**Background**

A research institute's space group wants to study the aurora from inside it. It needs one small scientific satellite with solar panels, on an orbit between about 300 and 10,000 km that crosses the radiation belts. One flight craft is built and launched once. The maker is a sheet-metal and machining shop that works with the institute's own electronics group.

**Goals**

- Measure magnetic and electric fields, low- and high-frequency waves, low-energy particles, ion composition, electron temperature and radiation, and take auroral pictures.
- Spin at 7.5 rpm, with the pictures held still.
- Hold the steady-field magnetometer at least 5 m and the wave magnetometer at least 3 m from the spin axis.
- Measure the electric field over at least 50 m, tip to tip, in two directions.
- Supply 310 W at 24 V in sunlight, and carry that load through eclipses of 35 minutes.

**Constraints**

- Mass: 330 kg at most.
- Launch envelope: 1.7 m across and 2.1 m high.
- Launch load: 15 g pressing the craft onto the launcher, together with 5 g across.
- The launcher's clamp band takes a 444 mm lip with a 15 degree flank. Its adapter is under 600 mm wide for 500 mm behind that joint, and the craft may surround it. It releases the craft at 10 rpm or less.
- No gas may be released near the plasma instruments.
- Three independent barriers must prevent any release before separation.
- The structure must stay between -20 and +40 C.
- The battery must come out at the launch site with the side walls closed.
- Structure, mechanisms and in-house electronics should cost under 900,000 euros, without instruments, radios and solar cells.
- The shop has no line for flat sandwich decks with hundreds of potted screw points, and there is no budget for dies or moulds.

## Design

## What the brief fixes

At 15 g, 295 kg press on the launcher joint with 295 × 147 = 43 kN. At 5 g across they push with 14.5 kN; with the centre of mass taken at mid-height, 0.57 m from the joint, that is 8.3 kN m. With no gas allowed, magnetic coils steer. With one craft to build, a die never pays.

## Where the power comes from

A silicon cell of 13 × 40 mm gives about 0.19 A. The load needs 68 parallel rows, 6,492 cells in all, or 3.4 m². The body's end face has 1.45 m².

| Question | Chosen | Alternative and why it loses |
|---|---|---|
| Cells | four fold-out paddles | on the Sun-facing end: under half the area |
| Decks | plate grid between skins | solid 14 mm plate: about 160 kg for three |
| 5 m mast | coiled lattice | telescope in 0.6 m sections: nine sections |
| Still pictures | turning mirror, 0.18 kg | turning the 2.8 kg camera, with its power and video crossing the joint |

The body is an eight-sided prism, 1260 mm across its wide faces and 1050 high. Each wide face carries a paddle, 1365 long. Folded, the paddles reach past the far deck and stand around the slim adapter.

A paddle is an 8 mm sandwich, arched by 70 mm. The arch makes its section about 30 times stiffer than a flat one, and its hollow side makes room for the folded loop antenna.

## Load path to the clamp band

A 440 × 3 mm thrust tube joins the equipment deck to the far deck and the separation ring. Eight braces of 30 × 12 mm prop the deck's rim. If they carried everything, each would see 43 kN / 8 / sin 41° = 8.2 kN; with pinned ends it buckles at 14 kN.

Each deck has 1 mm skins on a 12 mm core, laser-cut from plate with 6 mm webs and solid screw pads. This suits the shop and the cost aim: no potted inserts and no dies.

The battery stands inside the thrust tube. Its footprint measures 331 mm corner to corner and passes the 380 mm hatch opening.

## Opening the paddles

Two hinges carry each paddle. Their springs of 2 mm wire give 5.5 N mm per degree each: 1.76 N m a paddle folded and 0.77 N m open. The latch bolts drag with 2 × 14 N × 0.2 × 16 mm = 0.09 N m; the cable's stiffness is still to be measured. Two dampers of 4 N m s/rad limit the final speed without spin to 0.77 / 8 = 0.1 rad/s. On a craft turning at up to 10 rpm they swing faster; how hard they land has to be worked out. A spring bolt then drops into a slot in each latch wheel.

For launch, an M4 rod ties each paddle to the far deck's rim, 1003 mm from the hinge. A pyrotechnic cutter severs it.

## Reaching 5 m from a shallow canister

Three glass-fibre rods of 3 mm coil around a stack of batten frames. Each bay takes 5.2 mm stowed and gains 220 mm, so 23 bays give 5.06 m from a 125 mm stack. The rods strain by 1.5 / 107.4 = 1.4 %. They push with about 26 N and the spin adds about 7 N. A lanyard reel holds 2 N m / 35.4 mm = 56 N. The masts don't retract in flight.

The wave magnetometer has 14 bays and the loop antenna seven. The loops are laminate, since a metal frame would be a shorted turn.

## Sixty metres of wire

Four 30 m wires leave through the narrow faces. An 83 g tip mass keeps each taut with 0.083 × 0.785² × 30.7 = 1.6 N. All seven reels share one frame, motor and slip ring, which spares drawings and set-ups. The antenna reels have acetal spools with laminate shrouds and guides, so that the bare wire touches no metal of the craft.

The cost is time. Four tip masses add 313 kg m², and holding 7.5 rpm takes 246 N m s. A 15 A m² rod in 30 µT gives 0.45 mN m: six days for one rod working all the time, and weeks in practice. The wires are paid out in stages.

## Mirror, electronics and cables

The mirror turns at half the spin rate, 22.5 degrees a second; its motor reaches 90. It rides on two 6800 bearings.

Nineteen units hold 32 boards in milled trays with 5 mm walls against the radiation; the dose behind them isn't worked out yet. Cables run in three clamped rings joined by four risers. Paddle cables cross along the hinge line, where they twist instead of bending sharply. Mast cables coil inside the stack.

Instrument heads, radios, recorder, camera, cells, motors, hinge dampers and cutters are bought.

## Materials and processes for a single craft

| Pieces | Material | Process and what it asks |
|---|---|---|
| Deck cores and skins, side panels, braces | 6061 | laser; flat outlines, then drilling |
| Corner posts | 5052 | laser, one 45° bend |
| Thrust tube | 5052 | rolled and welded; flanges faced afterwards |
| Paddle skins | 5052 | laser, rolled to one radius; outer faces painted |
| Separation ring, mast canisters | 6061 | turned from forgings |
| Hinge forks and arms, trays | 6061 | milled; 6.5 mm radii in deep pockets |
| Reel frames | 6061 | sawn channel, bored in line |
| Hinge pins; bushes | 303; phosphor bronze | turned |
| Loop frames, battery cover | phenolic laminate | routed |
| Blankets | PET | laser |

## Building it and reaching inside

Build the equipment deck first, with battery, tube and the units on both its faces. Hang the masts and struts beneath it, then set the braces. Add the equipped paddle deck, then the far deck and ring. Narrow panels follow with their posts, then wide panels, loop antenna and paddles. Later the battery comes out through the hatch inside the ring, before the craft meets the launcher.

## Check against the brief

| Target | Verdict |
|---|---|
| Instruments | met: all are aboard |
| 7.5 rpm | to be tested; weeks of spin-up as the wires go out |
| Still pictures | to be tested |
| Magnetometers at 5 and 3 m | met: mast tips at 5.66 and 3.64 m |
| Electric field over 50 m | met: 61 m in each of two crossed directions |
| 310 W at 24 V | missed slightly: 68 × 0.19 × 24 = 310 W face-on, but the arch costs 2 %; nothing is left for ageing. The paddles' backs are painted white, so that about 1 kW/m² of heat leaves by both faces, at some 45 C; with bare backs it would be 100. The cells must still be rewired in shorter rows: 22 of 72 a paddle give 88 × 0.19 × 24 × 0.98 = 393 W new, if each cell still holds 0.35 V when aged. That has to be checked for this orbit's radiation, which sets the length of a row; then the links between the strings have to be laid out so that their field cancels |
| 35-minute eclipse | missed for recharging at full load, otherwise to be tested: 310 W draws about 10 of 19 Ah, but the bus falls to between 17.6 and 20 V, which the 24 V units must accept; recharging needs a lighter load in sunlight even with the shorter rows: the 83 W that they leave over when new put back 83 / 24 × 2.8 h = 9.7 Ah an orbit, and about 11 Ah, or 94 W, are needed. That is 11 W less load when new, and more with age. The institute has to be asked whether it can spare them; if not, the paddles need more cells. The charge limiter has 0.47 ohm: with 16 cells at 1.38 V it passes (24 - 22.08) / 0.47 = 4.1 A, or 11.4 Ah an orbit, where 0.75 ohm would pass 7.2 Ah, however light the load |
| 330 kg | met: 295 kg |
| 1.7 × 2.1 m | met: 1.56 × 1.86 m folded |
| 15 g with 5 g | not shown: the braces are calculated for the 15 g alone; braces and thrust tube have to be worked out with the 8.3 kN m from the side as well, then tested |
| Clamp joint and adapter | met: 444 mm, 15°, and the nearest antenna foot stands 336 mm from the axis, outside the adapter's 300. Still open: the adapter must also press the two separation switches, 285 mm from the axis, which the launcher's side has yet to confirm |
| Release at 10 rpm | to be tested: folded, the spin axis isn't the axis of greatest inertia, so the paddles must be freed soon; how fast a wobble grows, which sets the time for it, has to be worked out |
| No gas | to be tested: the coils need no gas, but the seven cutters must keep their powder gas in |
| Three barriers | met only if the adapter presses the switches: power outlet, separation switch and firing board for paddles and masts; power outlet, separation switch and drive board for the wire reels. Outlet and drive board alone would be two, so the wire drive's supply passes the second pole of one separation switch |
| -20 to +40 C | to be tested: 800 to 910 W from 2.6 m² gives -2 to +7 C, and an eclipse takes off about 10 K; the paddles' painted backs each radiate about 500 W, of which a seventh meets the walls: at most 280 W more in all, and +27 C. The paddles themselves reach some 45 C, and fall far below -20 C in an eclipse; the institute must say whether the limit covers them |
| Battery access | met: the battery passes the hatch, and its heater and thermistor leads, which would otherwise have to be cut, end in a plug beside it, 0.3 m below the hatch |
| 900,000 euros | not costed: hours, material and bought parts have to be added up before release; plate decks, common reels and the absence of dies serve it |

I haven't yet put the shorter cell rows into the model that follows. They hold up its release.

design.py (build123d, millimetres) builds the pieces and their assembly, and ends with product, the parts list, where each made piece names the folder of its shop programs. Its other words: bodies: what moves as one, the first standing still; joins: how the copies of a body hold; joints: a tree, each at 0 in the pose drawn; stops: copies that meet at the end of a range; couples: gears, screws, belts and cables; followers: pushed along until they touch; springs: their two ends; cables: drawn only; order: each copy with the way it comes from, and how far; show: about six seconds of the product at work; stands: false if it is held, hung or bolted down; bends: pressed aside as the other moves; yearly: how many are made in a year; spec: the ratings, loads, sizes and flows of such a product; drives: what moves each axis; tools: tool points with their payload; balances: it walks, flies, swims or balances. Part 1 of 5:

FILE: design.py
from collections import defaultdict
from contextlib import contextmanager
from functools import cache
from heapq import heappop, heappush
from math import asin, atan2, ceil, cos, degrees, dist, floor, hypot, pi, radians, sin, sqrt, tan

from build123d import *
from build123d.topology import SkipClean


# ---------------------------------------------------------------- sizes
# Launch load: 15 g along z, 5 g across. Screws are A2-70; each is thread-locked or staked.
# Heights count from the outer face of the paddle deck. On a side face, t runs to the right.
WIDE, NARROW = (45, 135, 225, 315), (0, 90, 180, 270)  # azimuths of the side faces
WIDE_R, WIDE_HALF, HEIGHT = 630, 370, 1050
NARROW_R, NARROW_HALF = (WIDE_R + WIDE_HALF) / sqrt(2), (WIDE_R - WIDE_HALF) / sqrt(2)
PANEL_T, SEAM = 1.5, 1
CORNER_IN = PANEL_T * tan(radians(22.5))
CLEAR = {3: 3.4, 4: 4.5, 5: 5.5, 6: 6.6}  # clearance holes, ISO 273 medium

# Honeycomb and an inner skin behind each field of a wide panel raise its first mode to about 90 Hz
BACKING_W, BACKING_SKIN_T, BACKING_GAP, BACKING_NOTCH = 650, 0.3, 4, (135, 74)

SKIN_T, CORE_T = 1, 12
DECK_T = CORE_T + 2 * SKIN_T
DECK_Z = {"Paddle": 0, "Equipment": 700, "Far": HEIGHT - DECK_T}
GRID_PITCH, GRID_WEB, GRID_WIDE_R, GRID_NARROW_R, GRID_LEAST = 120, 6, 606, 681, 300
NOTCH_R, NOTCH_RIM, RIM_TAP, CABLE_HOLE = 42, 20, 12, 10
VENT_D, VENT_IN = 2, 9  # each pocket of a deck vents through a skin
RIM_T, WAIST_T, SILL_T = (-110, 110), (-310, -110, 110, 310), (-146, -74, 74, 146)  # panel screws in the deck rims

# Frame
POST_T, POST_LEG, POST_BEND, POST_TAB, POST_TAB_H = 5, 36, 8, 122, 72
POST_L, POST_SCREW, POST_PITCH = HEIGHT - 2 * DECK_T, 17, 365
POST_STEPS = {180: (-1, -0.5, 0, 0.5, 1), 45: (-1, 0, 1)}  # screws down the wide and the narrow face's leg
TUBE_D, TUBE_T, TUBE_L = 440, 3, DECK_Z["Far"] - DECK_Z["Equipment"] - DECK_T
FLANGE_D, FLANGE_T, RING_PCD, RING_SCREWS, WELD_LAND = 500, 10, 472, 24, 5  # the tube ends short of the faces, and is welded on both sides
BRACE_W, BRACE_T, BRACE_FOOT, BRACE_R, BRACE_SCREW, BRACE_TAP = 30, 12, (65, 24), (622, 283), 18, 16  # radius at the equipment deck and at the far deck
HATCH_HOLE, HATCH_D, HATCH_T, HATCH_PCD, HATCH_RIM_D = 380, 410, 2, 396, 620  # the battery comes out through it
RING_BORE, RING_FOOT_D, RING_FOOT_T, RING_NECK_D, RING_LIP_D, RING_LIP_T, RING_H, RING_FLANK = 416, 490, 8, 426, 444, 4, 45, 15
SHEAR_PIN_D, SHEAR_PIN_L, RING_KEY = 6, 28, (4, 4)  # pins locate ring and braces; the hole in the ring's lip takes the launcher's clocking pin
STRUT_D, STRUT_L, STRUT_R, STRUT_TAP = 20, DECK_Z["Equipment"] - DECK_T, 560, 18
KNOB_D, KNOB_H, KNOB_FLOOR, KNOB_BORE, KNOB_IN = 24, 16, 10, 8, 20
FITTING_W, FITTING_H, FITTING_T, FITTING_AT, FITTING_SCREW, FITTING_SLOT, FITTING_FLOOR = 56, 46, 30, 156, 14, 12, 16
WEIGHT_D, WEIGHT_H = 80, 45
WEIGHTS = {"Paddle": [(664, 347.5), (624, 18), (524, 68.5)], "Far": [(604, 21.5), (624, 96.5)]}  # radius and azimuth that bring the centre of mass and the principal axis onto z

# Paddles
ARCH_R, ARCH_HALF, PADDLE_L, ROOT_R, CROWN_Z = 1040, 21.1, 1365, 695, -4  # half the arch in degrees
FACE_T, HONEYCOMB_T, HOLE_LANE, INSERT_D, INSERT_BORE = 0.5, 7, 0.5, 16, 10.2
PADDLE_T, INSERT_L = HONEYCOMB_T + 2 * FACE_T, HONEYCOMB_T - 0.05
ROW_PITCH, ROWS, HINGE_ROW, STRING_W, STRING_T, CELL_L, CELL_GAP = 43, 8, 7, 40, 0.6, 40, 2
STRINGS = {"Full string": 33, "Hinge string": 30, "Inner string": 22, "Outer string": 7, "Tip string": 5}  # cover glasses
STRING_START, STRING_END, OUTER_START, STRING_WIRE = 20, 1340, 1060, 0.8
FILM_W, FILM_T, CELLS_A_GLASS = 42, 0.1, 3  # polyimide film insulates the cells from the skin
WEDGE_L, WEDGE_W, WEDGE_T, WEDGE_AT, WEDGE_HOLES, WEDGE_PASS = 110, 30, 6, 57, (-40, 0, 40), 8
WEDGE_SLOPE = degrees(HINGE_ROW * ROW_PITCH / ARCH_R)
SHOE_L, SHOE_W, SHOE_T, SHOE_BAR, SHOE_ARC = 120, 50, 2, 14, 355
EDGE_TAPE, EDGE_TAPE_ARC = (18, 320), 220
SNUBBER, SNUBBER_SQUEEZE, SNUBBER_Y, SNUBBER_LOW = (16, 8), 1.4, 350, 4  # folded and tied, each presses with 50 to 60 N
BUTTON_D, BUTTON_T, BUTTONS = 12, 2, [(100, 1), (220, 2), (620, 4), (780, 1), (780, 7), (1140, 6), (1300, 5)]  # along the paddle, and the row on whose outer edge they sit
TIE_L, TIE_W, TIE_T = 130, 38, 2
CATCHER_D, CATCHER_L, CATCHER_TAP, CATCHER_BORE, CATCHER_DEEP = 16, 45, 14, 8.5, 38
STANDOFF_D, STANDOFF_TIP, STANDOFF_L, SPIGOT_D, SPIGOT_L, SPIGOT_THREAD, TIE_ROD_L, CRUSH_D = 24, 14, 41.9, 10, 22, 14, 82, 8
BRACKET_W, BRACKET_H, BRACKET_T, BRACKET_SCREW, BRACKET_FLOOR, BRACKET_HOLE = 56, 36, 40, 19, 10, 6
CUTTER_D, CUTTER_IN, CUTTER_OUT, CUTTER_EYE, CUTTER_Z = 10, 28, 12, 5.5, 29
CUTTER_FLANGE_T, CUTTER_SCREW, CUTTER_TAP = 3, 8.5, 8  # two screws clock the cutter's eye to the rod
KERF = 0.5
TIP_AT, TIP_HOLES, PAD_L, PAD_W, PAD_T = 1325, (-25, 7), 70, 30, 3
TIP_BOX_W, TIP_BOX_H, TIP_BOX_L, TIP_BOX_WALL, TIP_BOX_R = 80, 100, 90, 5, 8
PROBE_AT, PROBE_D, PROBE_T, PROBE_TONGUE, DOME_D, DOME_T = 1385, 92, 4, 100, 88, 1
DOME_VENT, LEAD_HOLE, PROBE_INSULATOR = 4, 6, (90, 3)
PROBE_WEIGHT_D, PROBE_WEIGHT_H = 70, 14  # in each dome; it matches a probe's paddle to one with a tip box, so that the craft is in balance folded and open
TERMINAL, TERMINAL_AT, GROMMET_D, GROMMET_RIM = (40, 24, 12), (50, 140), 14, 5
SOCKET_T, SOCKET_D, SOCKET_IN, SOCKET_FLANGE, SOCKET_PLUG, SOCKET_NUT = 215, 16, 10, (24, 2), (20, 22), (20, 4)

# Paddle hinges: x along the pin, y up, z outward
HINGE_R, HINGE_Z, HINGE_T = 676, 40, ARCH_R * sin(radians(WEDGE_SLOPE))
HINGE_BACK = HINGE_R - WIDE_R
TIE_AT = HINGE_R + HEIGHT - DECK_T / 2 - HINGE_Z - ROOT_R  # meets the far rim when folded
FORK_W, FORK_LOW, FORK_HIGH, FORK_T, FORK_GAP, CHEEK_T, CHEEK_R = 92, -40, 38, 10, 42, 8, 11
FORK_SCREWS = [(x, y) for x in (-38, 38) for y in (DECK_T / 2 - HINGE_Z, 30)]
STOP_LOW, STOP_HIGH, SWITCH_AT, SWITCH_D, SWITCH_TRAVEL = -20, -11, (-12, -26), 9, 1.5
PIN_D, PIN_PLAY, PIN_ENDS, ROLL_PIN_D, ROLL_PIN_AT = 10, 0.06, (-36, 51), 2.5, 13
BUSH_D, BUSH_FLANGE_D, BUSH_FLANGE_T, PRESS = 14, 18, 4.5, 0.04  # 1 mm of end play takes up the paddle's thermal growth
BUSH_BORE, FORK_PIN_D, FORK_PIN_L = 10.2, 3, 20  # the bushes allow 0.25 degrees of skew; a paddle's forks are lined up on a bar, then pinned
FORK_PINS = [(x, DECK_T / 2 - HINGE_Z) for x in (-25, 25)]
ARM_W, ARM_SLOT, ARM_HALF, ARM_TAIL, ARM_T, ARM_L, ARM_FILLET = 32, 20, 10, 30, 12, 131, 6.5
SLEEVE_D, SLEEVE_L = 16, 19.6
COIL_WIRE, COIL_D, COIL_TURNS, COIL_PITCH, COIL_LEGS, COIL_PRELOAD = 2, 20, 7.25, 2.2, (26, 24), 70
LATCH_X, LATCH_R, LATCH_T, LATCH_HUB, LATCH_SLOT, LATCH_BOSS = 37, 16, 10, (20, 8), 5.2, (45, -27, -18)  # the boss's end, its lower and its upper face
PLUNGER_D, PLUNGER_L, PLUNGER_HEX, BOLT_D, BOLT_STROKE, BOLT_PULL, BOLT_KNOB, BOLT_NOSE = 8, 9, (10, 6), 5, 4, 5, (12, 6), (4, 1.5)
DASHPOT_D, DASHPOT_L, DASHPOT_FLANGE_T, DASHPOT_ROTOR_D, DASHPOT_SCREWS = 30, 34, 3, 16, [(-1, -21), (6, -29)]
TONGUE_T, TONGUE_L, OLDHAM_D, OLDHAM_L, OLDHAM_FLOAT, OLDHAM_GAP = 4, 5, 15, 12, 1, 0.3  # the coupling floats 1 mm across, and its two gaps take the end play: the bushes alone carry the pin

# Coilable masts: z along the mast, from the face of its base plate
MASTS = {"long mast": (225, 23, 465), "short mast": (135, 14, 480), "loop mast": (315, 7, 520)}  # azimuth, bays, radius of the base plate
MAST_Z, PORT_D = 485, 238
LONGERON_R, LONGERON_D, LONGERON_HOLE, STACK_PITCH = 107.4, 3, 3.2, 5.2  # stowed, a longeron coils a third of a turn and rises one pitch in each bay
BAY_TRAVEL = round(hypot(2 * pi * LONGERON_R / 3, STACK_PITCH) - STACK_PITCH)  # to an erect bay of 225
CORNER_AT, CORNER_NOSE, CORNER_WING, LUG_SCREW, BATTEN_T = 88, (102, 8), (15, 5), 82, 5  # where two battens' lines meet; the nose's end and width; a wing's length and width
BATTEN_D, BATTEN_HOLE, BATTEN_IN, DIAGONAL_D, DIAGONAL_HOLE, DIAGONAL_AT = 0.8, 0.9, 6, 0.6, 1.5, 89  # battens and slack diagonals lie inside the coil
PIVOT_D, PIVOT_EYE, PIVOT_THREAD, PIVOT_STEM = 4.8, (-4.4, 4), 2.5, 8  # the eye's ends count from the longeron
CAN_D, CAN_BORE, CAN_FLOOR, CAN_HOLE, CAN_PCD, SEAT_DEEP, SEAT_ANGLE = 232, 224, 6, 150, 200, 3, 45  # the seat frees itself up to a friction of 1
CRADLE_R, CRADLE_T, CRADLE_TOP, CRADLE_BACK, CRADLE_SCREW, CRADLE_TAP, CRADLE_SLOT = 132, 10, 152, 10, 142, 14, (220, 54)
CRADLE_H = DECK_Z["Equipment"] - MAST_Z
MAST_CABLE, MAST_CABLE_D, MAST_TIE, TIP_PCD, TIP_T = (0, 16), 10, (0, 45), 90, 6
CABLE_COIL_R, CABLE_COIL_END = 40, 12  # the sensor's cable lies coiled round the lanyard, a turn of 235 for each bay
CABLE_BUSHES = {"Lead bush": (LEAD_HOLE, 4, 4), "Cable bush": (MAST_CABLE_D, 7, 5)}  # outside, bore, length
SHADE_R, SHADE_H, SHADE_WALL, SHADE_CORNER = 112, 45, 4, 14
FLUXGATE, PAYLOAD_FOOT_D, PAYLOAD_FOOT_T = (56, 56, 62), 104, 5
SEARCH_D, SEARCH_L, SEARCH_HUB, SEARCH_H = 20, 190, 40, 120
PORT_RING_D, PORT_RING_T = 260, 2

# Reels: x along the spool, z up from the mounting face
REEL_W, REEL_H, REEL_L, REEL_WALL, REEL_AXIS, REEL_R = 70, 90, 50, 10, 66, 600
REEL_FEET, REEL_SCREWS, REEL_SHOULDER = [(-14, -14), (14, 14)], [(-17, -17), (17, 17)], 18
B608, B6800 = (8, 12.5, 22, 7), (10, 12.9, 19, 5)  # bore, inner ring, outside, width
REEL_SEAT, MIRROR_SEAT = B608[2] - 0.01, B6800[2] - 0.01  # K7
SPOOL_D, SPOOL_RIM_D, SPOOL_RIM_T, SPOOL_GROOVE, SPOOL_HUB_D, SPOOL_NOSE_D, SPOOL_SET = 70, 90, 3, (-9, 19), 24, 12, -18
MOTOR_PLATE, MOTOR_PLATE_T, MOTOR_D, MOTOR_L, MOTOR_FLAT, SLIP_D, SLIP_L, SLIP_ROTOR_D = 44, 4, 36, 70, 3.5, 30, 24, 16
SHAFT_KEY, KEYWAY_W, KEYWAY_FLOOR, KEYWAY_TOP, ANCHOR_D = (2, 12), 2.05, 2.8, 5, 3  # DIN 6885; an antenna's insulated lead runs on along the keyway
SLIP_CASE_L, SHROUD_GAP, SHROUD_T, SHROUD_FOOT, SHROUD_MOUTH = 44, 0.5, 3.5, 16, 22
# The antenna wire is limp: a braid of 0.05 mm copper strands over an aramid core. It leaves the drum with 0.003 N and bears 300 N
WIRE_D, WIRE_L, WIRE_Z = 0.8, 30000, DECK_T + REEL_AXIS - SPOOL_D / 2
EXIT_W, EXIT_H, EXIT_T, EXIT_SCREW = 104, 90, 4, 38
GUIDE_D, GUIDE_L, GUIDE_RIM_D, GUIDE_RIM_T, GUIDE_EYE, TIP_MASS_D, TIP_MASS_L = 24, 44, 28, 2, 2, 18, 40  # 83 g pull with 0.035 N at first, 1.6 N at full length

# Loop antenna
LOOP_IN, LOOP_CORNER, LOOP_T, LOOP_Z = 202, 18, 4, 3  # radius within the triangle; stand-off from the panel
LOOP_WINDOWS = ((0, 250, 42), (-95, -125, 36), (95, -125, 36))  # centre, radius through the corners
LOOP_HINGE, LOOP_OPEN, LOOP_STEP = 178, 125.3, 5  # open, the three frames stand at right angles to one another
PETAL_IN, PETAL_ROOT, PETAL_T, PETAL_BAR, PETAL_SPOKE, PETAL_HUB = 143, 10, 3, 30, 44, 48
WINDING_D, WINDING_INSET, WINDING_OUT, WINDING_IN = 1, 26, (30, -188), 47
LEAF_W, LEAF_L, LEAF_LOW, LEAF_HIGH, LEAF_SLOT, LEAF_SLOT_END, LEAF_SCREWS = 36, 32, -4, 7.5, 22, 8, [(-11, 23), (11, 23)]
YOKE_W, YOKE_BACK, YOKE_WALL, YOKE_FRONT, YOKE_LOW, YOKE_SCREWS = 48, -24, -14.5, 6, -9, [(-16, -19.5), (16, -19.5)]
YOKE_HIGH = round((LEAF_HIGH + YOKE_WALL * sin(radians(LOOP_OPEN))) / cos(radians(LOOP_OPEN)), 2)
LOOP_PIN_D, LOOP_WIRE, LOOP_COIL_D, LOOP_TURNS, LOOP_PITCH, LOOP_LEG = 4, 1.4, 11, 12, 1.5, 19
LOOP_PRELOAD, LOOP_SLEEVE_D = LOOP_OPEN + 75, 8  # open, 115 N mm are left against the spin's 39
CATCH_R, CATCH_ANGLE, CATCH_D, CATCH_L, CATCH_BOLT_D, CATCH_STROKE, CATCH_HOLE = 6.5, 155, 6, 15, 2.7, 2, (2.9, 3)  # the bolt takes the frame's rebound
STEM_D, STEM_BORE, STEM_PCD, STEM_TAP = 68, 44, 56, 10
LOCK_D, LOCK_L, LOCK_PCD, LOCK_SHAFT, LOCK_FLATS, LOCK_STEP = 40, 40, 30, 8, 5, 60  # each step of the key frees one frame, the top one first
KEY_R, KEY_W, KEY_HUB, KEY_T, KEY_PLAY = 20, 10, 14, 2, 1.5
LOOP_PAD_D, LOOP_LUG_D, LOOP_LUG_R, LOOP_SPOKE_PAD_R = 14, 28, 212, 70  # clamped at its lugs, a frame rings at 70 Hz and moves 0.3 mm at 5 g

# Electronics units: x across, the connector on +y
TRAY_L, TRAY_W, TRAY_H, TRAY_WALL, TRAY_CORNER, TRAY_BOSS, LID_T = 260, 200, 42, 5, 10, 10, 5
TRAY_SCREWS = [(x, y) for x in (-120, 120) for y in (-90, 90)]
BOARD_L, BOARD_W, BOARD_T, BOARD_Z, BOARD_CUT, BOARD_TAP = 246, 186, 2, 27, 22, 9
BOARD_SCREWS, EAR_R, BOARD_POST = [(-60, -87), (60, -87), (-117, 0), (117, 0), (0, 0)], 4.5, 12  # on seven screws a board rings at 200 Hz and bends 0.12 mm at 15 g
DSUB_W, DSUB_H, DSUB_PITCH, DSUB_FOOT, DSUB_FOOT_T, DSUB_IN, DSUB_OUT = 69.4, 12.5, 63.5, 11.32, 3, 15, 32  # 37-way D-sub, IEC 60807-3
DSUB_SCREWS = [(s * DSUB_PITCH / 2, BOARD_W / 2 - DSUB_FOOT) for s in (-1, 1)]
RESISTORS = {  # bonded to a tray's floor, which takes their heat: board, body, place
    "Firing ballast": ("Firing", (28, 16, 14), (40, 8)),
    "Charge limiter": ("Charge", (50, 16, 16), (48, 62)),
    "Trickle resistor": ("Charge", (28, 16, 14), (-17, 40)),
}
RESISTOR_LUG = (11, 2)
BATTERY_CELL, CELL_ROWS, CELL_COLUMNS, CELL_POST = (23.4, 76.4, 160), 2, 8, (8, 12, 22)  # cells of 23 x 76 in insulating sleeves of 0.2
END_T, END_W, END_H, END_FOOT, END_FOOT_T = 12, 184, 188, 44, 8  # 3.5 bar in the cells give 50 MPa
END_TIES, END_FEET, END_FOOT_HOLE = [(y, z) for y in (-83, 83) for z in (40, 125)], [(34, -60), (34, 60)], 8  # the holes take up the stack's tolerance
END_LIFT, END_COVER, END_TAP, BATTERY_COVER_T, THERMISTOR = 30, 70, 12, 2, (12, 8, 4)  # M6 for lifting eyes, M4 for the cover
BATTERY_PAD, HEATER, HEATER_Z, THERMOSTAT = (40, 4), (120, 60, 0.4), 82, (20, 12, 6)  # on its pads the battery loses 0.9 W/K; the heaters lift it by 27 K

# Bought units on a flange: body, flange, screw pitch
UNIT_FLANGE_T, PLUG = 4, (20, 12, 12)
UNITS = {
    "Transponder": ((190, 140, 70), (220, 140), (206, 110)),
    "Recorder": ((230, 190, 100), (260, 190), (246, 160)),
    "Camera": ((90, 110, 136), (120, 110), (106, 80)),
    "Particle analyser": ((240, 100, 100), (240, 142), (200, 130)),
    "Ion spectrometer": ((150, 80, 100), (200, 80), (186, 36)),
    "Radiation monitor": ((170, 80, 50), (230, 80), (220, 40)),
    "Horizon sensor": ((56, 70, 60), (60, 96), (46, 84)),
    "Antenna coupler": ((80, 60, 20), (110, 60), (96, 40)),
    "Battery fuse": ((40, 30, 20), (60, 30), (50, 18)),
    "Lead plug": ((40, 30, 20), (60, 30), (50, 18)),
}
FUSE_AT, LEAD_PLUG_AT, SERVICE_Z, SERVICE_PITCH = (0, -135), (0, 135), 880, 70
PARTING_R, PARTING_D, PARTING_FLANGE, PARTING_PITCH, PARTING_PLUNGER = 285, 22, 40, 30, (6, 8, 3)  # plunger: across, long, beyond the ring's lip
LENS_D, LENS_L, LENS_Z = 60, 45, 90

# Attitude hardware
AXIAL_COIL_D, AXIAL_COIL_SIDE, AXIAL_LUG, AXIAL_LUG_R = 530, 20, (30, 24, 5), 286
ROD_D, ROD_L, ROD_R, ROD_CLAMP = 30, 300, 570, 120
CLAMP_T, CLAMP_AXIS, CLAMP_R, CLAMP_FOOT, CLAMP_FOOT_T, CLAMP_SCREW = 12, 24, 22, 40, 8, 33
DAMPER_L, DAMPER_WALL, DAMPER_Z, DAMPER_CLAMP, DAMPER_SPIGOT, DAMPER_CAP_T = 380, 1.5, 490, 130, 6, 4
SCREEN_T, SCREEN_HOLE, SCREEN_PCD = 1, 4, 16

# Despin mirror: z from the far deck's inner face
MIRROR_R, CAMERA_OFF, CAMERA_WINDOW = 580, 165, (160, 70)  # the camera looks across the window's line of sight, and meets the mirror at 45 degrees
BAFFLE_OFF, BAFFLE_W, BAFFLE_H, BAFFLE_FOOT, BAFFLE_T, BAFFLE_SCREW = 75, 140, 135, 25, 1.5, 50
DRIVE_D, DRIVE_L, DRIVE_FOOT_D, DRIVE_FOOT_T, DRIVE_PCD, DRIVE_BORE, DRIVE_LIP = 48, 54, 72, 5, 60, 38, (16, 3)
RETAINER_T, RETAINER_PCD, RETAINER_TAP, MIRROR_PIN_AT, MIRROR_PIN_L = 2, 28, 8, 6, 8
STATOR_Z, ENCODER_Z, ROTOR_D, HUB_Z, HUB_D = (20, 34), (8, 12), 22, 18, 12.8
MIRROR_W, MIRROR_H, MIRROR_T, MIRROR_Z, MIRROR_TAP, SPINDLE_HEAD, SPINDLE_CAP_T = 120, 70, 8, 60, 14, 18, 3

# What stands on the side faces
HOOD, HOOD_Z, HOOD_WALL, HOOD_PLATE_T, HOOD_CORNER, HOOD_PITCH = (330, 142, 43), 617, 12, 2, 6, (8, 5)
VISOR, VISOR_Z, VISOR_WALL, VISOR_CORNER = (200, 100, 28), 950, 14, 30
COVER, COVER_AT, COVER_CUT, COVER_WALL, COVER_TOP = (234, 106, 45), (20, 878), 20, 14, 2
TALL_BEZEL, TALL_AT, TALL_WINDOW, TALL_WINDOW_Y, TALL_BARS = (98, 206, 12), (-51, 961), (52, 70), -29, 3
LOW_BEZEL, LOW_AT, LOW_WINDOW, LOW_BARS, BEZEL_RIM, BEZEL_DEEP, BEZEL_BAR = (78, 137, 12), (-113, 193), (36, 56), 2, 6, 2, 8
SLIT_PLATE, SLIT_Z, SLIT, SLIT_SCREW, SUN_HEAD = (72, 72, 5), 357, (5, 40), 22, (60, 60, 40)
STRIPS, STRIP_T = {"Long strip": (234, 30, 50, 282), "Short strip": (104, 30, -111, 99)}, 2  # length, height, t, z
FRONT_SCREWS = [(t, z) for t in (-136, 136) for z in (305, 955)]
# Heat: the bare, polished paddle deck takes in 400 W of sunlight and hardly radiates. With the units' 200 to 310 W and 200 W from Earth and paddles,
# the 2.3 m2 of paint that the blankets leave open (2.6 m2 of emissivity x area in all) hold the shell at -2 to +7 C; an eclipse takes 10 K off.
# The paddles' white backs add 280 W at most, and 20 K.
BLANKETS = {"Side blanket": (198, 290), "Foot blanket": (670, 170), "Waist blanket": (670, 105), "Upper blanket": (300, 124), "Lower blanket": (205, 160), "Corner blanket": (92, 64),
            "Top blanket": (670, 290), "Narrow blanket": (300, 430), "Crown blanket": (300, 130)}
WAIST_Z, WAIST_NOTCH_D = 313.5, 270
BLANKET_AT = [("Upper blanket", 270, 0, 459), ("Lower blanket", 270, 47, 182), ("Corner blanket", 270, -104, 50),
              *[(kind, a, t, z) for a in WIDE for kind, t, z in (("Waist blanket", 0, WAIST_Z), ("Foot blanket", 0, 176), ("Side blanket", -239, 511), ("Side blanket", 239, 511))]]
BLANKET_AT += [*[("Top blanket", a, 0, 870) for a in (45, 135)], *[("Crown blanket", a, 0, 615) for a in (0, 90)],
               *[(kind, a, 0, z) for a in (0, 90, 180) for kind, z in (("Narrow blanket", 315), ("Crown blanket", 790))]]
BLANKET_T, BLANKET_STEP, TAPE_T = 0.5, (55, 28), 0.2
FAR_BLANKET_IN, FAR_BLANKET_GAP = 10, 2
BLANKET_TONGUES = {"Upper blanket": (95, 82, -1), "Lower blanket": (92, 84, 1)}  # wide, how far it hangs down, on which side
BLANKET_SCREWS = {"Upper blanket": [*[(t, -56) for t in (-50, -15, 55, 85)], (110, -28), (140, -28), *[(t, -138) for t in range(-140, -60, 25)]],
                  "Lower blanket": [(t, -74) for t in (-92, -68, -20, 4)]}
TAPES = {  # the blanket, wide, high, place on the blanket
    "Side blanket tape": ("Side blanket", 210, 22, 0, 149),
    "Foot blanket tape": ("Foot blanket", 670, 20, 0, 90),
    "Upper blanket tape": ("Upper blanket", 24, 124, 30, 0),
    "Tongue tape": ("Upper blanket", 24, 72, -70, -96),
    "Lower blanket tape": ("Lower blanket", 24, 160, -44, 0),
}
MARK_R, MARK_T, MARK_AT = 16, 3, (135, 397)

# What stands on the decks
HOUSINGS = {"Scanner": (110, 136, 60, 12), "Detector": (90, 65, 44, 6), "Sun sensor": (70, 96, 30, 6)}  # side, height, baffle across and high
HOUSING_WALL, HOUSING_R, HOUSING_LID_T, HOUSING_SCREW, HOUSING_ROOM = 3, 6, 3, 9, 7
HEAD_PLAY, HEAD_PCDS, SUN_HEAD_SCREWS = 0.5, {"Scanner": 70, "Detector": 56}, [(-20, 0), (-8, -19)]  # heads are screwed to the deck, clear of their lids
SIDE_COVER, SIDE_COVER_T, SIDE_COVER_Z, SIDE_COVER_PITCH = (70, 70), 1.5, 88, 56
SCANNER_AT, GOLD_AT, WHITE_AT = [(-404, 200), (-293, 200)], [(257, 300), (348, 300), (439, 300)], [(-385, -360), (335, -400)]
SKIN_SCREWS = [(-92, -86), (92, -86), (-92, 252), (92, 252), (0, 356)]
GREEN_AT, SUN_SENSOR_R = [(430, -5), (430, 106)], 700
SHIELD_AT, SHIELD_W, SHIELD_T, SHIELD_FOOT, SHIELD_SCREW = (432, -345), 80, 1.5, 28, 25
SHIELD_CHEEK = [(-48, 0), (48, 0), (48, 80), (-10, 135), (-35, 120), (-48, 60)]
POST_AT, POST_FOOT, POST_NECK, POST_D, POST_TOP, POST_SOCKET = (0, -490), (64, 28), (32, 66), 16, 274, 30
POST_BORE, POST_PCD, INSULATOR_L, INSULATOR_T, FEED_LINE_IN = 10, 44, 12, 3, 28
GROUND_D, GROUND_T, HAT_STEM, HAT_L, HAT_D, HAT_T = 170, 2, 12, 57, 54, 3
FLOOR = POST_TOP + GROUND_T + INSULATOR_T + HAT_L + 4  # the hat's screw head is the lowest point
WHIP_D, WHIP_BEND, WHIP_RISE, WHIP_FOOT = 6, 15, 28, (28, 26, 16)  # foot: across, high, across its top
WHIPS = {"Paddle whip": (44, 180), "Far whip": (15, 255)}  # lean, length
WHIP_SQUARE, FAR_WHIP_AT, FAR_WHIP_R = 165, (-387, -200), 100
WHIP_SLEEVES = {"Paddle whip": 30, "Far whip": 120}
WHIP_SLEEVE_D, WHIP_SLEEVE_WALL = 12, 2.9
FEED_D, FEED_L, FEED_THREAD, FEED_WASHER_D, FEED_WASHER_T = 12, 26, 12, 20, 3  # rods pass the deck in an insulator
RADOME_AT, RADOME_D, RADOME_WALL, RADOME_L = (-501, -300), 50, 2, 430
COLLAR_D, COLLAR_H, COLLAR_SOCKET, CAP_T, CAP_SPIGOT, ELEMENT_L = 60, 62, 30, 9, 8, 486

# Harness: three laced rings of cable in clamps on posts, joined by a riser along each strut
RINGS, RING_CLAMPS = [("Paddle", 1, 450), ("Equipment", -1, 310), ("Equipment", 1, 450)], 8  # deck, its face, radius of the posts
HARNESS_POST, RISER_CLAMPS, RISER_TAP, RISER_GROMMET = (14, 4, 90), (130, 343, 556), 12, (32, 28)  # the clamps' places count from the equipment deck
LOOM_D, LOOM_BAND, LOOM_OFF, LOOM_MOUTH, LOOM_LANES = 28, (12, 2), 22, 22, 36  # a clamp's bore, band, reach from its screw; how far the cables run straight on from it


# ---------------------------------------------------------------- features that many pieces share
CUT = Mode.SUBTRACT
MILL_R = 6.5  # inside corners of deep pockets
BASE = (Align.CENTER, Align.CENTER, Align.MIN)
CENTRE = [(0, 0)]


def polar(r, angle):
    return r * cos(radians(angle)), r * sin(radians(angle))


def circle_of(d, count, start=0):
    return [polar(d / 2, start + 360 * k / count) for k in range(count)]


def corners(w, h):
    return [(x * w / 2, y * h / 2) for x in (-1, 1) for y in (-1, 1)]


def block(w, d, z0, z1, at=CENTRE, mode=Mode.ADD):
    with Locations(*[(x, y, z0) for x, y in at]):
        Box(w, d, z1 - z0, align=BASE, mode=mode)


def boss(d, z0, z1, at=CENTRE, mode=Mode.ADD):
    with Locations(*[(x, y, z0) for x, y in at]):
        Cylinder(d / 2, z1 - z0, align=BASE, mode=mode)


def holes(d, z0, z1, at=CENTRE):
    boss(d, z0, z1, at, CUT)


def bore(d, depth, start, along):
    """A hole that enters at start."""
    with Locations(Plane(start, z_dir=along)):
        Cylinder(d / 2, depth, align=BASE, mode=CUT)


def rounded(w, h, r, at=CENTRE):
    with BuildSketch() as s:
        with Locations(*at):
            RectangleRounded(w, h, r)
    return s.sketch


def hexagon(across):
    with BuildSketch() as s:
        RegularPolygon(across / 2, 6, major_radius=False)
    return s.sketch


def slab(sketch, z0, z1, mode=Mode.ADD):
    extrude(Pos(0, 0, z0) * sketch, amount=z1 - z0, dir=(0, 0, 1), mode=mode)


def turned(profile):
    """Revolves (diameter, z) points about z."""
    with BuildSketch(Plane.XZ) as s:
        Polygon(*[(d / 2, z) for d, z in profile], align=None)
    revolve(s.sketch, Axis.Z)


def octagon(wide_r, narrow_r):
    half = narrow_r * sqrt(2) - wide_r
    return [tuple(Vector(wide_r, s * half).rotate(Axis.Z, a))[:2] for a in WIDE for s in (-1, 1)]


def arch_sag(width):
    """How far a flat foot of that width stands off the paddle's hollow side."""
    return (width / 2) ** 2 / 2 / (ARCH_R - PADDLE_T)


DECK_OUTLINE = octagon(WIDE_R - PANEL_T, NARROW_R - PANEL_T)
RING_HOLES, RING_PINS = circle_of(RING_PCD, RING_SCREWS, 7.5), circle_of(RING_PCD, 2)
BRACE_HOLES = [((r + s * BRACE_SCREW, y, 0), (0, way_in, 0)) for r, y, way_in in zip(BRACE_R, (0, TUBE_L), (1, -1)) for s in (-1, 0, 1)]  # a pin between two screws
TIP_SCREWS, LUG_SCREWS, CAN_SCREWS = circle_of(TIP_PCD, 4, 45), circle_of(2 * LUG_SCREW, 3), circle_of(CAN_PCD, 6, 30)
STACK_TOP = {name: CAN_FLOOR + bays * STACK_PITCH + BATTEN_T for name, (_, bays, _) in MASTS.items()}
MAST_TRAVEL = {name: bays * BAY_TRAVEL for name, (_, bays, _) in MASTS.items()}
OUTER_WEDGE_Z = ARCH_R - sqrt(ARCH_R**2 - HINGE_T**2) - WEDGE_T
INNER_WEDGE_Z = ARCH_R - sqrt((ARCH_R - PADDLE_T) ** 2 - HINGE_T**2) + 1.2 * arch_sag(WEDGE_W) + WEDGE_T
ARM_LOW = CROWN_Z + INNER_WEDGE_Z - HINGE_Z
ARM_HOLES = [ROOT_R - HINGE_R + WEDGE_AT + x for x in WEDGE_HOLES]
PADDLE_HOLES = [*[(WEDGE_AT + x, s * degrees(asin(HINGE_T / (ARCH_R - PADDLE_T / 2))), WEDGE_PASS) for x in WEDGE_HOLES for s in (-1, 1)],
                (TIE_AT, 0, INSERT_BORE), *[(TIP_AT + x, 0, CLEAR[4]) for x in TIP_HOLES]]  # along, angle on the arch, diameter
POST_HOLES = [*[(leg, POST_SCREW, k * POST_PITCH, 4) for leg, steps in POST_STEPS.items() for k in steps],
              *[(180, WIDE_HALF - CORNER_IN - HINGE_T - x, s * (HEIGHT / 2 - HINGE_Z - y), 5) for x, y in FORK_SCREWS if y > 0 for s in (-1, 1)]]
STEM_L = WIDE_R + LOOP_Z - MASTS["loop mast"][2] - STACK_TOP["loop mast"] - TIP_T
KEY_Z = LOOP_T - YOKE_LOW + LEAF_LOW + 2 * LOOP_STEP
MAST_REEL = (-sum(SPOOL_GROOVE) / 2, -SPOOL_D / 2)  # seen from behind the base plate
MAST_REEL_FEET = [(-MAST_REEL[0] - x, MAST_REEL[1] + y) for x, y in REEL_FEET]
LOOP_LUGS = circle_of(2 * LOOP_LUG_R, 3, 90)
FOLDED_X, FOLDED_Z = HINGE_R - ROOT_R - HINGE_Z, HINGE_BACK + HINGE_Z - CROWN_Z  # where the paddle deck's face and the wide panel lie in a folded paddle
SNUBBER_POSTS = {  # along the paddle, across it, and how far what it presses on stands off the panel
    "Edge post": (TIE_AT - SNUBBER_LOW, SNUBBER_Y, 0),
    "Centre post": (FOLDED_X + MAST_Z + LOOP_LUGS[0][1], 0, LOOP_Z + KEY_Z),
    "Side post": (FOLDED_X + MAST_Z + LOOP_LUGS[2][1], LOOP_LUGS[2][0], LOOP_Z + KEY_Z),
}
HOOD_SCREWS = [(round((HOOD[0] - HOOD_WALL) * (i / HOOD_PITCH[0] - 0.5), 2), (HOOD[1] - HOOD_WALL) * (j / HOOD_PITCH[1] - 0.5))
               for i in range(HOOD_PITCH[0] + 1) for j in range(HOOD_PITCH[1] + 1) if i in (0, HOOD_PITCH[0]) or j in (0, HOOD_PITCH[1])]
BLIND, BEZEL_TAP = 10, 6  # depth of the tapped holes behind hoods, covers and bezels
DECK_HOLES, DECK_COVERS, RIM_HOLES, PANEL_HOLES, PANEL_WINDOWS = (defaultdict(list) for _ in range(5))  # filled by the layout below


# ---------------------------------------------------------------- structure
def deck_outline(deck):
    with BuildSketch() as s:
        Polygon(*DECK_OUTLINE, align=None)
        if deck == "Equipment":  # posts and harness pass the corners
            with Locations(*DECK_OUTLINE):
                Circle(NOTCH_R, mode=CUT)
        if deck == "Far":
            Circle(HATCH_HOLE / 2, mode=CUT)
    return s.sketch


def screw_pad(x, y, d):
    """A pad round a hole that reaches the nearest web of the grid: centre, width, height."""
    spans = [[GRID_WEB * (cut((v + s * (d / 2 + GRID_WEB)) / GRID_WEB - 0.5) + 0.5) for s, cut in ((-1, floor), (1, ceil))] for v in (x, y)]
    webs = [GRID_PITCH * round(v / GRID_PITCH) for v in (x, y)]
    k = abs(y - webs[1]) < abs(x - webs[0])
    spans[k] = [min(spans[k][0], webs[k]), max(spans[k][1], webs[k])]
    return (sum(spans[0]) / 2, sum(spans[1]) / 2), spans[0][1] - spans[0][0], spans[1][1] - spans[1][0]


@cache
def deck_windows(deck):
    count = 2 * int(GRID_NARROW_R // GRID_PITCH) + 1
    with BuildSketch() as ribs:
        with GridLocations(GRID_PITCH, 0, count, 1):
            Rectangle(GRID_WEB, 2 * NARROW_R)
        with GridLocations(0, GRID_PITCH, 1, count):
            Rectangle(2 * NARROW_R, GRID_WEB)
    pads = [screw_pad(x, y, d) for x, y, d, side in DECK_HOLES[deck]]
    with BuildSketch() as s:
        Polygon(*octagon(GRID_WIDE_R, GRID_NARROW_R), align=None)
        add(ribs.sketch, mode=CUT)
        add([Face.make_rect(w, h, Plane(centre)) for centre, w, h in pads], mode=CUT)
        with Locations(*DECK_OUTLINE):
            Circle(NOTCH_R + NOTCH_RIM, mode=CUT)
        if deck == "Far":  # solid under the separation ring and the braces
            Circle(HATCH_RIM_D / 2, mode=CUT)
    return Sketch([f for f in s.faces() if f.area > GRID_LEAST])


@cache
def deck_vents(deck):
    """For each pocket, the skin and the place of a hole that nothing covers; the skin inside the body comes first."""
    def free(side, spot):
        return not any(abs(x) < w / 2 + VENT_D and abs(y) < h / 2 + VENT_D for at, w, h in DECK_COVERS[deck, side] for x, y, _ in [(at.inverse() * Pos(spot)).position])

    vents = []
    for pocket in deck_windows(deck).faces():
        middle = pocket.center()
        spots = [middle, *[Vector(v) + (middle - Vector(v)).normalized() * VENT_IN for v in pocket.vertices()]]
        vents.append(next((side, round(spot.X), round(spot.Y)) for side in ((-1, 1) if deck == "Far" else (1, -1)) for spot in spots
                          if free(side, spot) and pocket.is_inside(spot) and pocket.outer_wire().distance_to(spot) > VENT_D))
    return vents


def rim_hole(x, y, a, out=0):
    """Where a panel screw enters the core's edge, and its direction."""
    return tuple(Vector(x, y, CORE_T / 2) + Vector(polar(out, a))), (*polar(-1, a), 0)


def deck_core(deck):
    outline = deck_outline(deck).face()
    with BuildPart() as p:
        with BuildSketch():
            add(Face(outline.outer_wire(), list(outline.inner_wires()) + [f.outer_wire() for f in deck_windows(deck).faces()]
                     + [Wire.make_circle(d / 2, Plane((x, y, 0))) for x, y, d, side in DECK_HOLES[deck]]))
        extrude(amount=CORE_T, dir=(0, 0, 1))
        entries = [(rim_hole(x, y, a, 1), d) for (x, y), a, d in RIM_HOLES[deck]]
        add([Solid.make_cylinder(d / 2, RIM_TAP + 1, Plane(at, z_dir=along)) for (at, along), d in entries], mode=CUT, clean=False)
    return p.part


def deck_skin(deck, side):
    """side: -1 for the skin under the core, 1 for the one on it. A hole with side 0 goes through both."""
    through = [(x, y, CLEAR[d] if s else d) for x, y, d, s in DECK_HOLES[deck] if s in (0, side)]
    through += [(x, y, VENT_D) for s, x, y in deck_vents(deck) if s == side]
    with BuildPart() as p:
        slab(deck_outline(deck), 0, SKIN_T)
        for d in {h[2] for h in through}:
            holes(d, 0, SKIN_T, [h[:2] for h in through if h[2] == d])
    return p.part


def make_paddle_deck_core():
    return deck_core("Paddle")


def make_paddle_deck_lower_skin():
    return deck_skin("Paddle", -1)


def make_paddle_deck_upper_skin():
    return deck_skin("Paddle", 1)


def make_equipment_deck_core():
    return deck_core("Equipment")


def make_equipment_deck_lower_skin():
    return deck_skin("Equipment", -1)


def make_equipment_deck_upper_skin():
    return deck_skin("Equipment", 1)


def make_far_deck_core():
    return deck_core("Far")


def make_far_deck_lower_skin():
    return deck_skin("Far", -1)


def make_far_deck_upper_skin():
    return deck_skin("Far", 1)


def side_panel(a):
    with BuildPart() as p:
        block(2 * ((WIDE_HALF if a in WIDE else NARROW_HALF) - SEAM), HEIGHT, -PANEL_T, 0, [(0, HEIGHT / 2)])
        for d in {h[2] for h in PANEL_HOLES[a]}:
            holes(d, -PANEL_T, 0, [h[:2] for h in PANEL_HOLES[a] if h[2] == d])
        for t, z, w, h in PANEL_WINDOWS[a]:
            slab(rounded(w, h, min(w, h) / 5, [(t, z)]), -PANEL_T, 0, CUT)
    return p.part


def make_monitor_panel():
    return side_panel(225)


def make_port_panel():
    return side_panel(135)


def make_damper_panel():
    return side_panel(45)


def make_front_panel():
    return side_panel(270)


def make_camera_panel():
    return side_panel(180)


def make_spectrometer_panel():
    return side_panel(0)


def make_rear_panel():
    return side_panel(90)


def backing(kind, thickness):
    """A layer behind a wide panel's lower or upper field, notched for the posts' tabs and the paddle's socket."""
    lower = kind in ("Port", "Damper")
    low, high = (DECK_Z[deck] for deck in (("Paddle", "Equipment") if lower else ("Equipment", "Far")))
    low, high = low + DECK_T + BACKING_GAP, high - BACKING_GAP
    with BuildPart() as p:
        block(BACKING_W, high - low, -thickness, 0, [(0, (low + high) / 2)])
        slab(rounded(*[2 * v for v in BACKING_NOTCH], 10, [(s * BACKING_W / 2, low if lower else high) for s in (-1, 1)]), -thickness, 0, CUT)
        if kind == "Port":
            holes(PORT_D + BACKING_GAP, -thickness, 0, [(0, MAST_Z)])
        if kind == "Damper":
            slab(rounded(2 * (CLAMP_FOOT + BACKING_GAP), CLAMP_T + 2 * BACKING_GAP, BACKING_GAP, [(0, DAMPER_Z + s * DAMPER_CLAMP) for s in (-1, 1)]), -thickness, 0, CUT)
        if kind == "Monitor":
            slab(rounded(*[v + 2 * BACKING_GAP for v in UNITS["Radiation monitor"][1]], BACKING_GAP, [COVER_AT]), -thickness, 0, CUT)
    return p.part


def make_port_backing_skin():
    return backing("Port", BACKING_SKIN_T)


def make_damper_backing_skin():
    return backing("Damper", BACKING_SKIN_T)


def make_upper_backing_skin():
    return backing("Upper", BACKING_SKIN_T)


def make_monitor_backing_skin():
    return backing("Monitor", BACKING_SKIN_T)


def post_hole(leg, along, z):
    """Where a hole enters a leg of the corner post, and its direction."""
    return (*polar(along, leg), z), (*polar(1, 90 if leg == 180 else 135), 0)


def make_corner_post():  # the wide face's leg runs along -x; its tabs back the hinges
    with BuildPart() as p:
        with BuildSketch():
            with BuildLine():
                FilletPolyline((-POST_TAB, 0), (0, 0), polar(POST_LEG, 45), radius=POST_BEND + POST_T)
                mitre = Vector(-POST_T * tan(radians(22.5)), POST_T)
                end = Vector(polar(POST_LEG, 45)) + Vector(polar(POST_T, 135))
                FilletPolyline((-POST_TAB, POST_T), mitre, end, radius=POST_BEND)
                Line((-POST_TAB, 0), (-POST_TAB, POST_T))
                Line(polar(POST_LEG, 45), end)
            make_face()
        extrude(amount=POST_L / 2, both=True)
        block(POST_TAB - POST_LEG, 2 * POST_T, POST_TAB_H - POST_L / 2, POST_L / 2 - POST_TAB_H, [(-(POST_TAB + POST_LEG) / 2, 0)], CUT)
        for leg, along, z, d in POST_HOLES:
            bore(d, POST_T, *post_hole(leg, along, z))
    return p.part


def rolled_tube(outside, wall, length):
    with BuildPart() as p:
        boss(outside, 0, length)
        holes(outside - 2 * wall, 0, length)
    return p.part


def make_thrust_tube():
    return rolled_tube(TUBE_D, TUBE_T, TUBE_L - 2 * WELD_LAND)


def make_thrust_flange():  # faced and drilled after welding
    with BuildPart() as p:
        boss(FLANGE_D, 0, FLANGE_T)
        holes(TUBE_D + 0.4, 0, FLANGE_T)
        holes(6, 0, FLANGE_T, RING_HOLES)
        holes(SHEAR_PIN_D, 0, FLANGE_T, RING_PINS)
    return p.part


RING_KEY_AT = (0, (RING_BORE + RING_NECK_D) / 4 + RING_KEY[0] / 2)
RING_FLANK_Z = RING_H - RING_LIP_T - (RING_LIP_D - RING_NECK_D) / 2 * tan(radians(RING_FLANK))


def make_separation_ring():  # its flank takes the launcher's 15 degree clamp band
    with BuildPart() as p:
        turned([(RING_BORE, 0), (RING_FOOT_D, 0), (RING_FOOT_D, RING_FOOT_T), (RING_NECK_D, RING_FOOT_T), (RING_NECK_D, RING_FLANK_Z),
                (RING_LIP_D, RING_H - RING_LIP_T), (RING_LIP_D, RING_H), (RING_BORE, RING_H)])
        holes(CLEAR[6], 0, RING_FOOT_T, RING_HOLES)
        holes(SHEAR_PIN_D, 0, RING_FOOT_T, RING_PINS)
        holes(RING_KEY[0], RING_H - RING_KEY[1], RING_H, [RING_KEY_AT])
    return p.part


def make_brace():
    ends = Vector(BRACE_R[0], BRACE_FOOT[1] / 2), Vector(BRACE_R[1], TUBE_L - BRACE_FOOT[1] / 2)
    run = ends[1] - ends[0]
    with BuildPart() as p:
        with BuildSketch():
            with Locations(*ends):
                Rectangle(*BRACE_FOOT)
            with Locations((ends[0] + ends[1]) / 2):
                Rectangle(run.length, BRACE_W, rotation=degrees(atan2(run.Y, run.X)))
        extrude(amount=BRACE_T / 2, both=True)
        for start, along in BRACE_HOLES:
            bore(6, BRACE_TAP, start, along)
    return p.part


HATCH_SCREWS = circle_of(HATCH_PCD, 8)


def make_battery_hatch():
    with BuildPart() as p:
        boss(HATCH_D, 0, HATCH_T)
        holes(CLEAR[4], 0, HATCH_T, HATCH_SCREWS + CENTRE)
    return p.part


RISER_SEATS = [((0, STRUT_D / 2, z), (0, -1, 0)) for z in RISER_CLAMPS]


def make_strut():
    with BuildPart() as p:
        boss(STRUT_D, 0, STRUT_L)
        holes(6, 0, STRUT_TAP)
        holes(6, STRUT_L - STRUT_TAP, STRUT_L)
        for start, along in RISER_SEATS:
            bore(5, RISER_TAP, start, along)
    return p.part


def make_harness_post():
    return rolled_tube(*HARNESS_POST)


LOOM_CENTRE = (-LOOM_OFF, 0, LOOM_D / 2 + LOOM_BAND[1])

def make_loom_clamp():  # its origin is the screw, and the cables run along y
    wide, thick = LOOM_BAND
    with BuildPart() as p:
        block(LOOM_OFF + wide / 2, wide, 0, thick, [((wide / 2 - LOOM_OFF) / 2, 0)])
        with Locations(Plane(LOOM_CENTRE, z_dir=(0, 1, 0))):
            Cylinder(LOOM_D / 2 + thick - 0.1, wide)
            Cylinder(LOOM_D / 2, wide, mode=CUT)
        holes(CLEAR[5], 0, thick)
    return p.part


KNOB = [(KNOB_D, 0), (KNOB_D, KNOB_H - 2), (KNOB_D - 4, KNOB_H)]


def make_guard_knob():  # keeps ground covers off the panels
    with BuildPart() as p:
        turned([(0, 0), *KNOB, (0, KNOB_H)])
        holes(CLEAR[4], 0, KNOB_H)
        holes(KNOB_BORE, KNOB_FLOOR, KNOB_H)
    return p.part


FITTING_SCREWS = [(-FITTING_SCREW, 0), (FITTING_SCREW, 0)]


def make_corner_fitting():  # seats the handling frame; the folded paddles pass it
    with BuildPart() as p:
        slab(rounded(FITTING_W, FITTING_H, 6), 0, FITTING_T)
        block(FITTING_W, FITTING_SLOT, FITTING_FLOOR, FITTING_T, mode=CUT)
        block(FITTING_SLOT, FITTING_H, FITTING_FLOOR, FITTING_T, mode=CUT)
        holes(CLEAR[4], 0, FITTING_T, FITTING_SCREWS)
    return p.part


def make_balance_weight():
    with BuildPart() as p:
        boss(WEIGHT_D, 0, WEIGHT_H)
        holes(CLEAR[6], 0, WEIGHT_H)
    return p.part


# ---------------------------------------------------------------- paddles: x from the root, z from the crown of the cell side
def on_arch(x, angle, depth=0):
    """A place on the paddle's cell side, or depth behind it; z points to the hollow side."""
    return Pos(x, 0, ARCH_R) * Rot(angle, 0, 0) * Pos(0, 0, depth - ARCH_R)


def paddle_layer(depth, thickness, hole=0):
    """The arch is drawn in lanes; each row of holes has a narrow one of its own."""
    lanes = [-ARCH_HALF, *[angle + s * HOLE_LANE for angle in sorted({h[1] for h in PADDLE_HOLES}) for s in (-1, 1)], ARCH_HALF]
    sides = (depth, depth + thickness)
    arcs = [Edge.make_three_point_arc(*[on_arch(0, a, z).position for a in (start, (start + end) / 2, end)]) for z in sides for start, end in zip(lanes, lanes[1:])]
    ends = [Edge.make_line(*[on_arch(0, a, z).position for z in sides]) for a in (-ARCH_HALF, ARCH_HALF)]
    with SkipClean(), BuildPart() as p:
        extrude(Face(Wire.combine(arcs + ends)[0]), amount=PADDLE_L, dir=(1, 0, 0), clean=False)
        add([Solid.make_cylinder(max(d, hole) / 2, 3 * PADDLE_T, Plane(on_arch(x, angle, -PADDLE_T))) for x, angle, d in PADDLE_HOLES], mode=CUT, clean=False)
    return p.part


def make_paddle_front_skin():
    return paddle_layer(0, FACE_T)


def make_paddle_honeycomb():
    return paddle_layer(FACE_T, HONEYCOMB_T, INSERT_D + 0.2)


def make_root_insert():  # screws clamp through inserts, not through the honeycomb
    return rolled_tube(INSERT_D, (INSERT_D - INSERT_BORE) / 2, INSERT_L)


def make_tip_insert():
    return rolled_tube(INSERT_D, (INSERT_D - CLEAR[4]) / 2, INSERT_L)


def make_paddle_back_skin():
    return paddle_layer(PADDLE_T - FACE_T, FACE_T)


def make_cell_string(count):  # one cover glass over three cells of 13 x 40: 0.19 A, and 81 to 99 cells in a row
    with BuildPart() as p:
        block(count * CELL_L, FILM_W, -FILM_T, 0, [(count * CELL_L / 2, 0)])
        block(count * CELL_L, STRING_W, -STRING_T, 0, [(count * CELL_L / 2, 0)])
        block(CELL_GAP, STRING_W, -STRING_T, -STRING_T / 2, [(k * CELL_L, 0) for k in range(1, count)], CUT)
    return p.part


WEDGE_SECTION = [(-WEDGE_W / 2, 0), (WEDGE_W / 2, 0), *[(y, WEDGE_T + y * tan(radians(WEDGE_SLOPE))) for y in (WEDGE_W / 2, -WEDGE_W / 2)]]


def make_root_wedge():
    with BuildPart() as p:
        with BuildSketch(Plane.YZ):
            Polygon(*WEDGE_SECTION, align=None)
        extrude(amount=WEDGE_L / 2, both=True)
        holes(CLEAR[5], 0, 2 * WEDGE_T, [(x, 0) for x in WEDGE_HOLES])
    return p.part


def make_edge_shoe():
    with BuildPart() as p:
        slab(rounded(SHOE_L, SHOE_W, 5), 0, SHOE_T)
        slab(rounded(SHOE_L - 2 * SHOE_BAR, SHOE_W, 8, [(0, SHOE_BAR)]), 0, SHOE_T, CUT)
    return p.part


def snubber_foot(kind):
    """The height of a snubber post's foot on the paddle's hollow side, the slope there, and the post's length."""
    _, y, off = SNUBBER_POSTS[kind]
    slope = degrees(asin(y / (ARCH_R - PADDLE_T)))
    z = on_arch(0, slope, PADDLE_T + arch_sag(SNUBBER[0])).position.Z
    return z, round(slope, 1), round(FOLDED_Z - off - SNUBBER[1] + SNUBBER_SQUEEZE - z, 1)


def snubber_post(kind):  # its foot is mitred to the arch, so that the snubber lies flat on what it presses
    _, slope, length = snubber_foot(kind)
    with BuildPart() as p:
        boss(SNUBBER[0], -SNUBBER[0], length)
        split(bisect_by=Plane.XY.rotated((slope, 0, 0)))
    return p.part


def make_edge_post():
    return snubber_post("Edge post")


def make_centre_post():
    return snubber_post("Centre post")


def make_side_post():
    return snubber_post("Side post")


def make_edge_tape():  # closes the skin's tip edge
    length, half = EDGE_TAPE[0], degrees(EDGE_TAPE[1] / 2 / ARCH_R)
    with BuildPart() as p:
        with BuildSketch(Plane.XZ) as s:
            Rectangle(length, TAPE_T, align=(Align.MAX, Align.MAX))
        revolve(s.sketch.moved(on_arch(0, -half)), Axis((0, 0, ARCH_R), (1, 0, 0)), 2 * half)
    return p.part


def make_tie_plate():
    with BuildPart() as p:
        slab(rounded(TIE_L, TIE_W, 5), 0, TIE_T)
        holes(INSERT_BORE, 0, TIE_T)
    return p.part


CATCHER = [(CATCHER_D, 0), (CATCHER_D, CATCHER_L - 2), (CATCHER_D - 4, CATCHER_L)]
STANDOFF_Z = PADDLE_T + arch_sag(STANDOFF_D)
TIE_ROD_END = STANDOFF_Z + STANDOFF_L + BRACKET_T - CUTTER_Z - KERF
CRUSH_L = TIE_T + CATCHER_DEEP + TIE_ROD_END - TIE_ROD_L
STANDOFF = [(SPIGOT_D - 2, -SPIGOT_L), (SPIGOT_D, 1 - SPIGOT_L), (SPIGOT_D, 0), (STANDOFF_D, 0), (STANDOFF_D, 8), (STANDOFF_TIP, STANDOFF_L)]


def make_bolt_catcher():  # keeps the cut rod and its nut
    with BuildPart() as p:
        turned([(0, 0), *CATCHER, (0, CATCHER_L)])
        holes(SPIGOT_D, 0, CATCHER_TAP)
        holes(CATCHER_BORE, 0, CATCHER_DEEP)
    return p.part


def make_tie_standoff():  # carries the rod's 2 kN from its nut to the bracket; the spigot is M10
    with BuildPart() as p:
        turned([(CLEAR[4], -SPIGOT_L), *STANDOFF, (CLEAR[4], STANDOFF_L)])
        holes(CLEAR[5], 0, STANDOFF_L)
    return p.part


BRACKET_SCREWS, CUTTER_SCREWS = ([(-x, 0), (x, 0)] for x in (BRACKET_SCREW, CUTTER_SCREW))


def make_tie_bracket():
    with BuildPart() as p:
        slab(rounded(BRACKET_W, BRACKET_H, 10), 0, BRACKET_FLOOR)
        slab(rounded(2 * BRACKET_SCREW - 12, BRACKET_H, 2), BRACKET_FLOOR, BRACKET_T)
        holes(CLEAR[4], 0, BRACKET_FLOOR, BRACKET_SCREWS)
        holes(BRACKET_HOLE, 0, BRACKET_T)
        bore(CUTTER_D, BRACKET_H, (0, BRACKET_H / 2, CUTTER_Z), (0, -1, 0))
        for x, _ in CUTTER_SCREWS:
            bore(3, CUTTER_TAP, (x, BRACKET_H / 2, CUTTER_Z), (0, -1, 0))
    return p.part


def make_rod_cutter():  # its lead plugs into its outer end
    with BuildPart() as p:
        boss(CUTTER_D - 0.05, -CUTTER_IN, CUTTER_OUT)
        slab(rounded(2 * CUTTER_SCREW + 7, CUTTER_D + 2, 3), 0, CUTTER_FLANGE_T)
        holes(CLEAR[3], 0, CUTTER_FLANGE_T, CUTTER_SCREWS)
        bore(CUTTER_EYE, CUTTER_D, (0, -CUTTER_D / 2, -BRACKET_H / 2), (0, 1, 0))
    return p.part


TIP_HOLE_AT = [(x, 0) for x in TIP_HOLES]


def make_tip_pad():
    with BuildPart() as p:
        slab(rounded(PAD_L, PAD_W, 4), 0, PAD_T)
        holes(CLEAR[4], 0, PAD_T, TIP_HOLE_AT)
    return p.part


def make_tip_box():
    with BuildPart() as p:
        with BuildSketch(Plane.XZ):
            with Locations((0, TIP_BOX_H / 2)):
                RectangleRounded(TIP_BOX_W, TIP_BOX_H, TIP_BOX_R)
                RectangleRounded(TIP_BOX_W - 2 * TIP_BOX_WALL, TIP_BOX_H - 2 * TIP_BOX_WALL, TIP_BOX_R - TIP_BOX_WALL, mode=CUT)
        extrude(amount=TIP_BOX_L / 2, both=True)
        holes(CLEAR[4], 0, TIP_BOX_WALL, TIP_HOLE_AT)
    return p.part


def make_tip_sensor():
    with BuildPart() as p:
        block(TIP_BOX_W - TIP_BOX_R * 2, TIP_BOX_L - TIP_BOX_R, 0, TIP_BOX_H - 3 * TIP_BOX_WALL)
        holes(4, 0, BLIND, TIP_HOLE_AT)
    return p.part


PROBE_HOLES = [(TIP_AT + x - PROBE_AT, 0) for x in TIP_HOLES]


def make_probe_disc():
    with BuildPart() as p:
        boss(PROBE_D, 0, PROBE_T)
        slab(rounded(PROBE_TONGUE, PAD_W, 4, [(-PROBE_TONGUE / 2, 0)]), 0, PROBE_T)
        holes(4, 0, PROBE_T, PROBE_HOLES)
        holes(LEAD_HOLE, 0, PROBE_T)
    return p.part


def make_probe_insulator():  # keeps the dome off the craft's ground
    return rolled_tube(PROBE_INSULATOR[0], (PROBE_INSULATOR[0] - LEAD_HOLE) / 2, PROBE_INSULATOR[1])


def make_probe_weight():  # silver epoxy in its hole joins it to the probe's lead, so that it cannot charge
    return rolled_tube(PROBE_WEIGHT_D, (PROBE_WEIGHT_D - LEAD_HOLE) / 2, PROBE_WEIGHT_H)
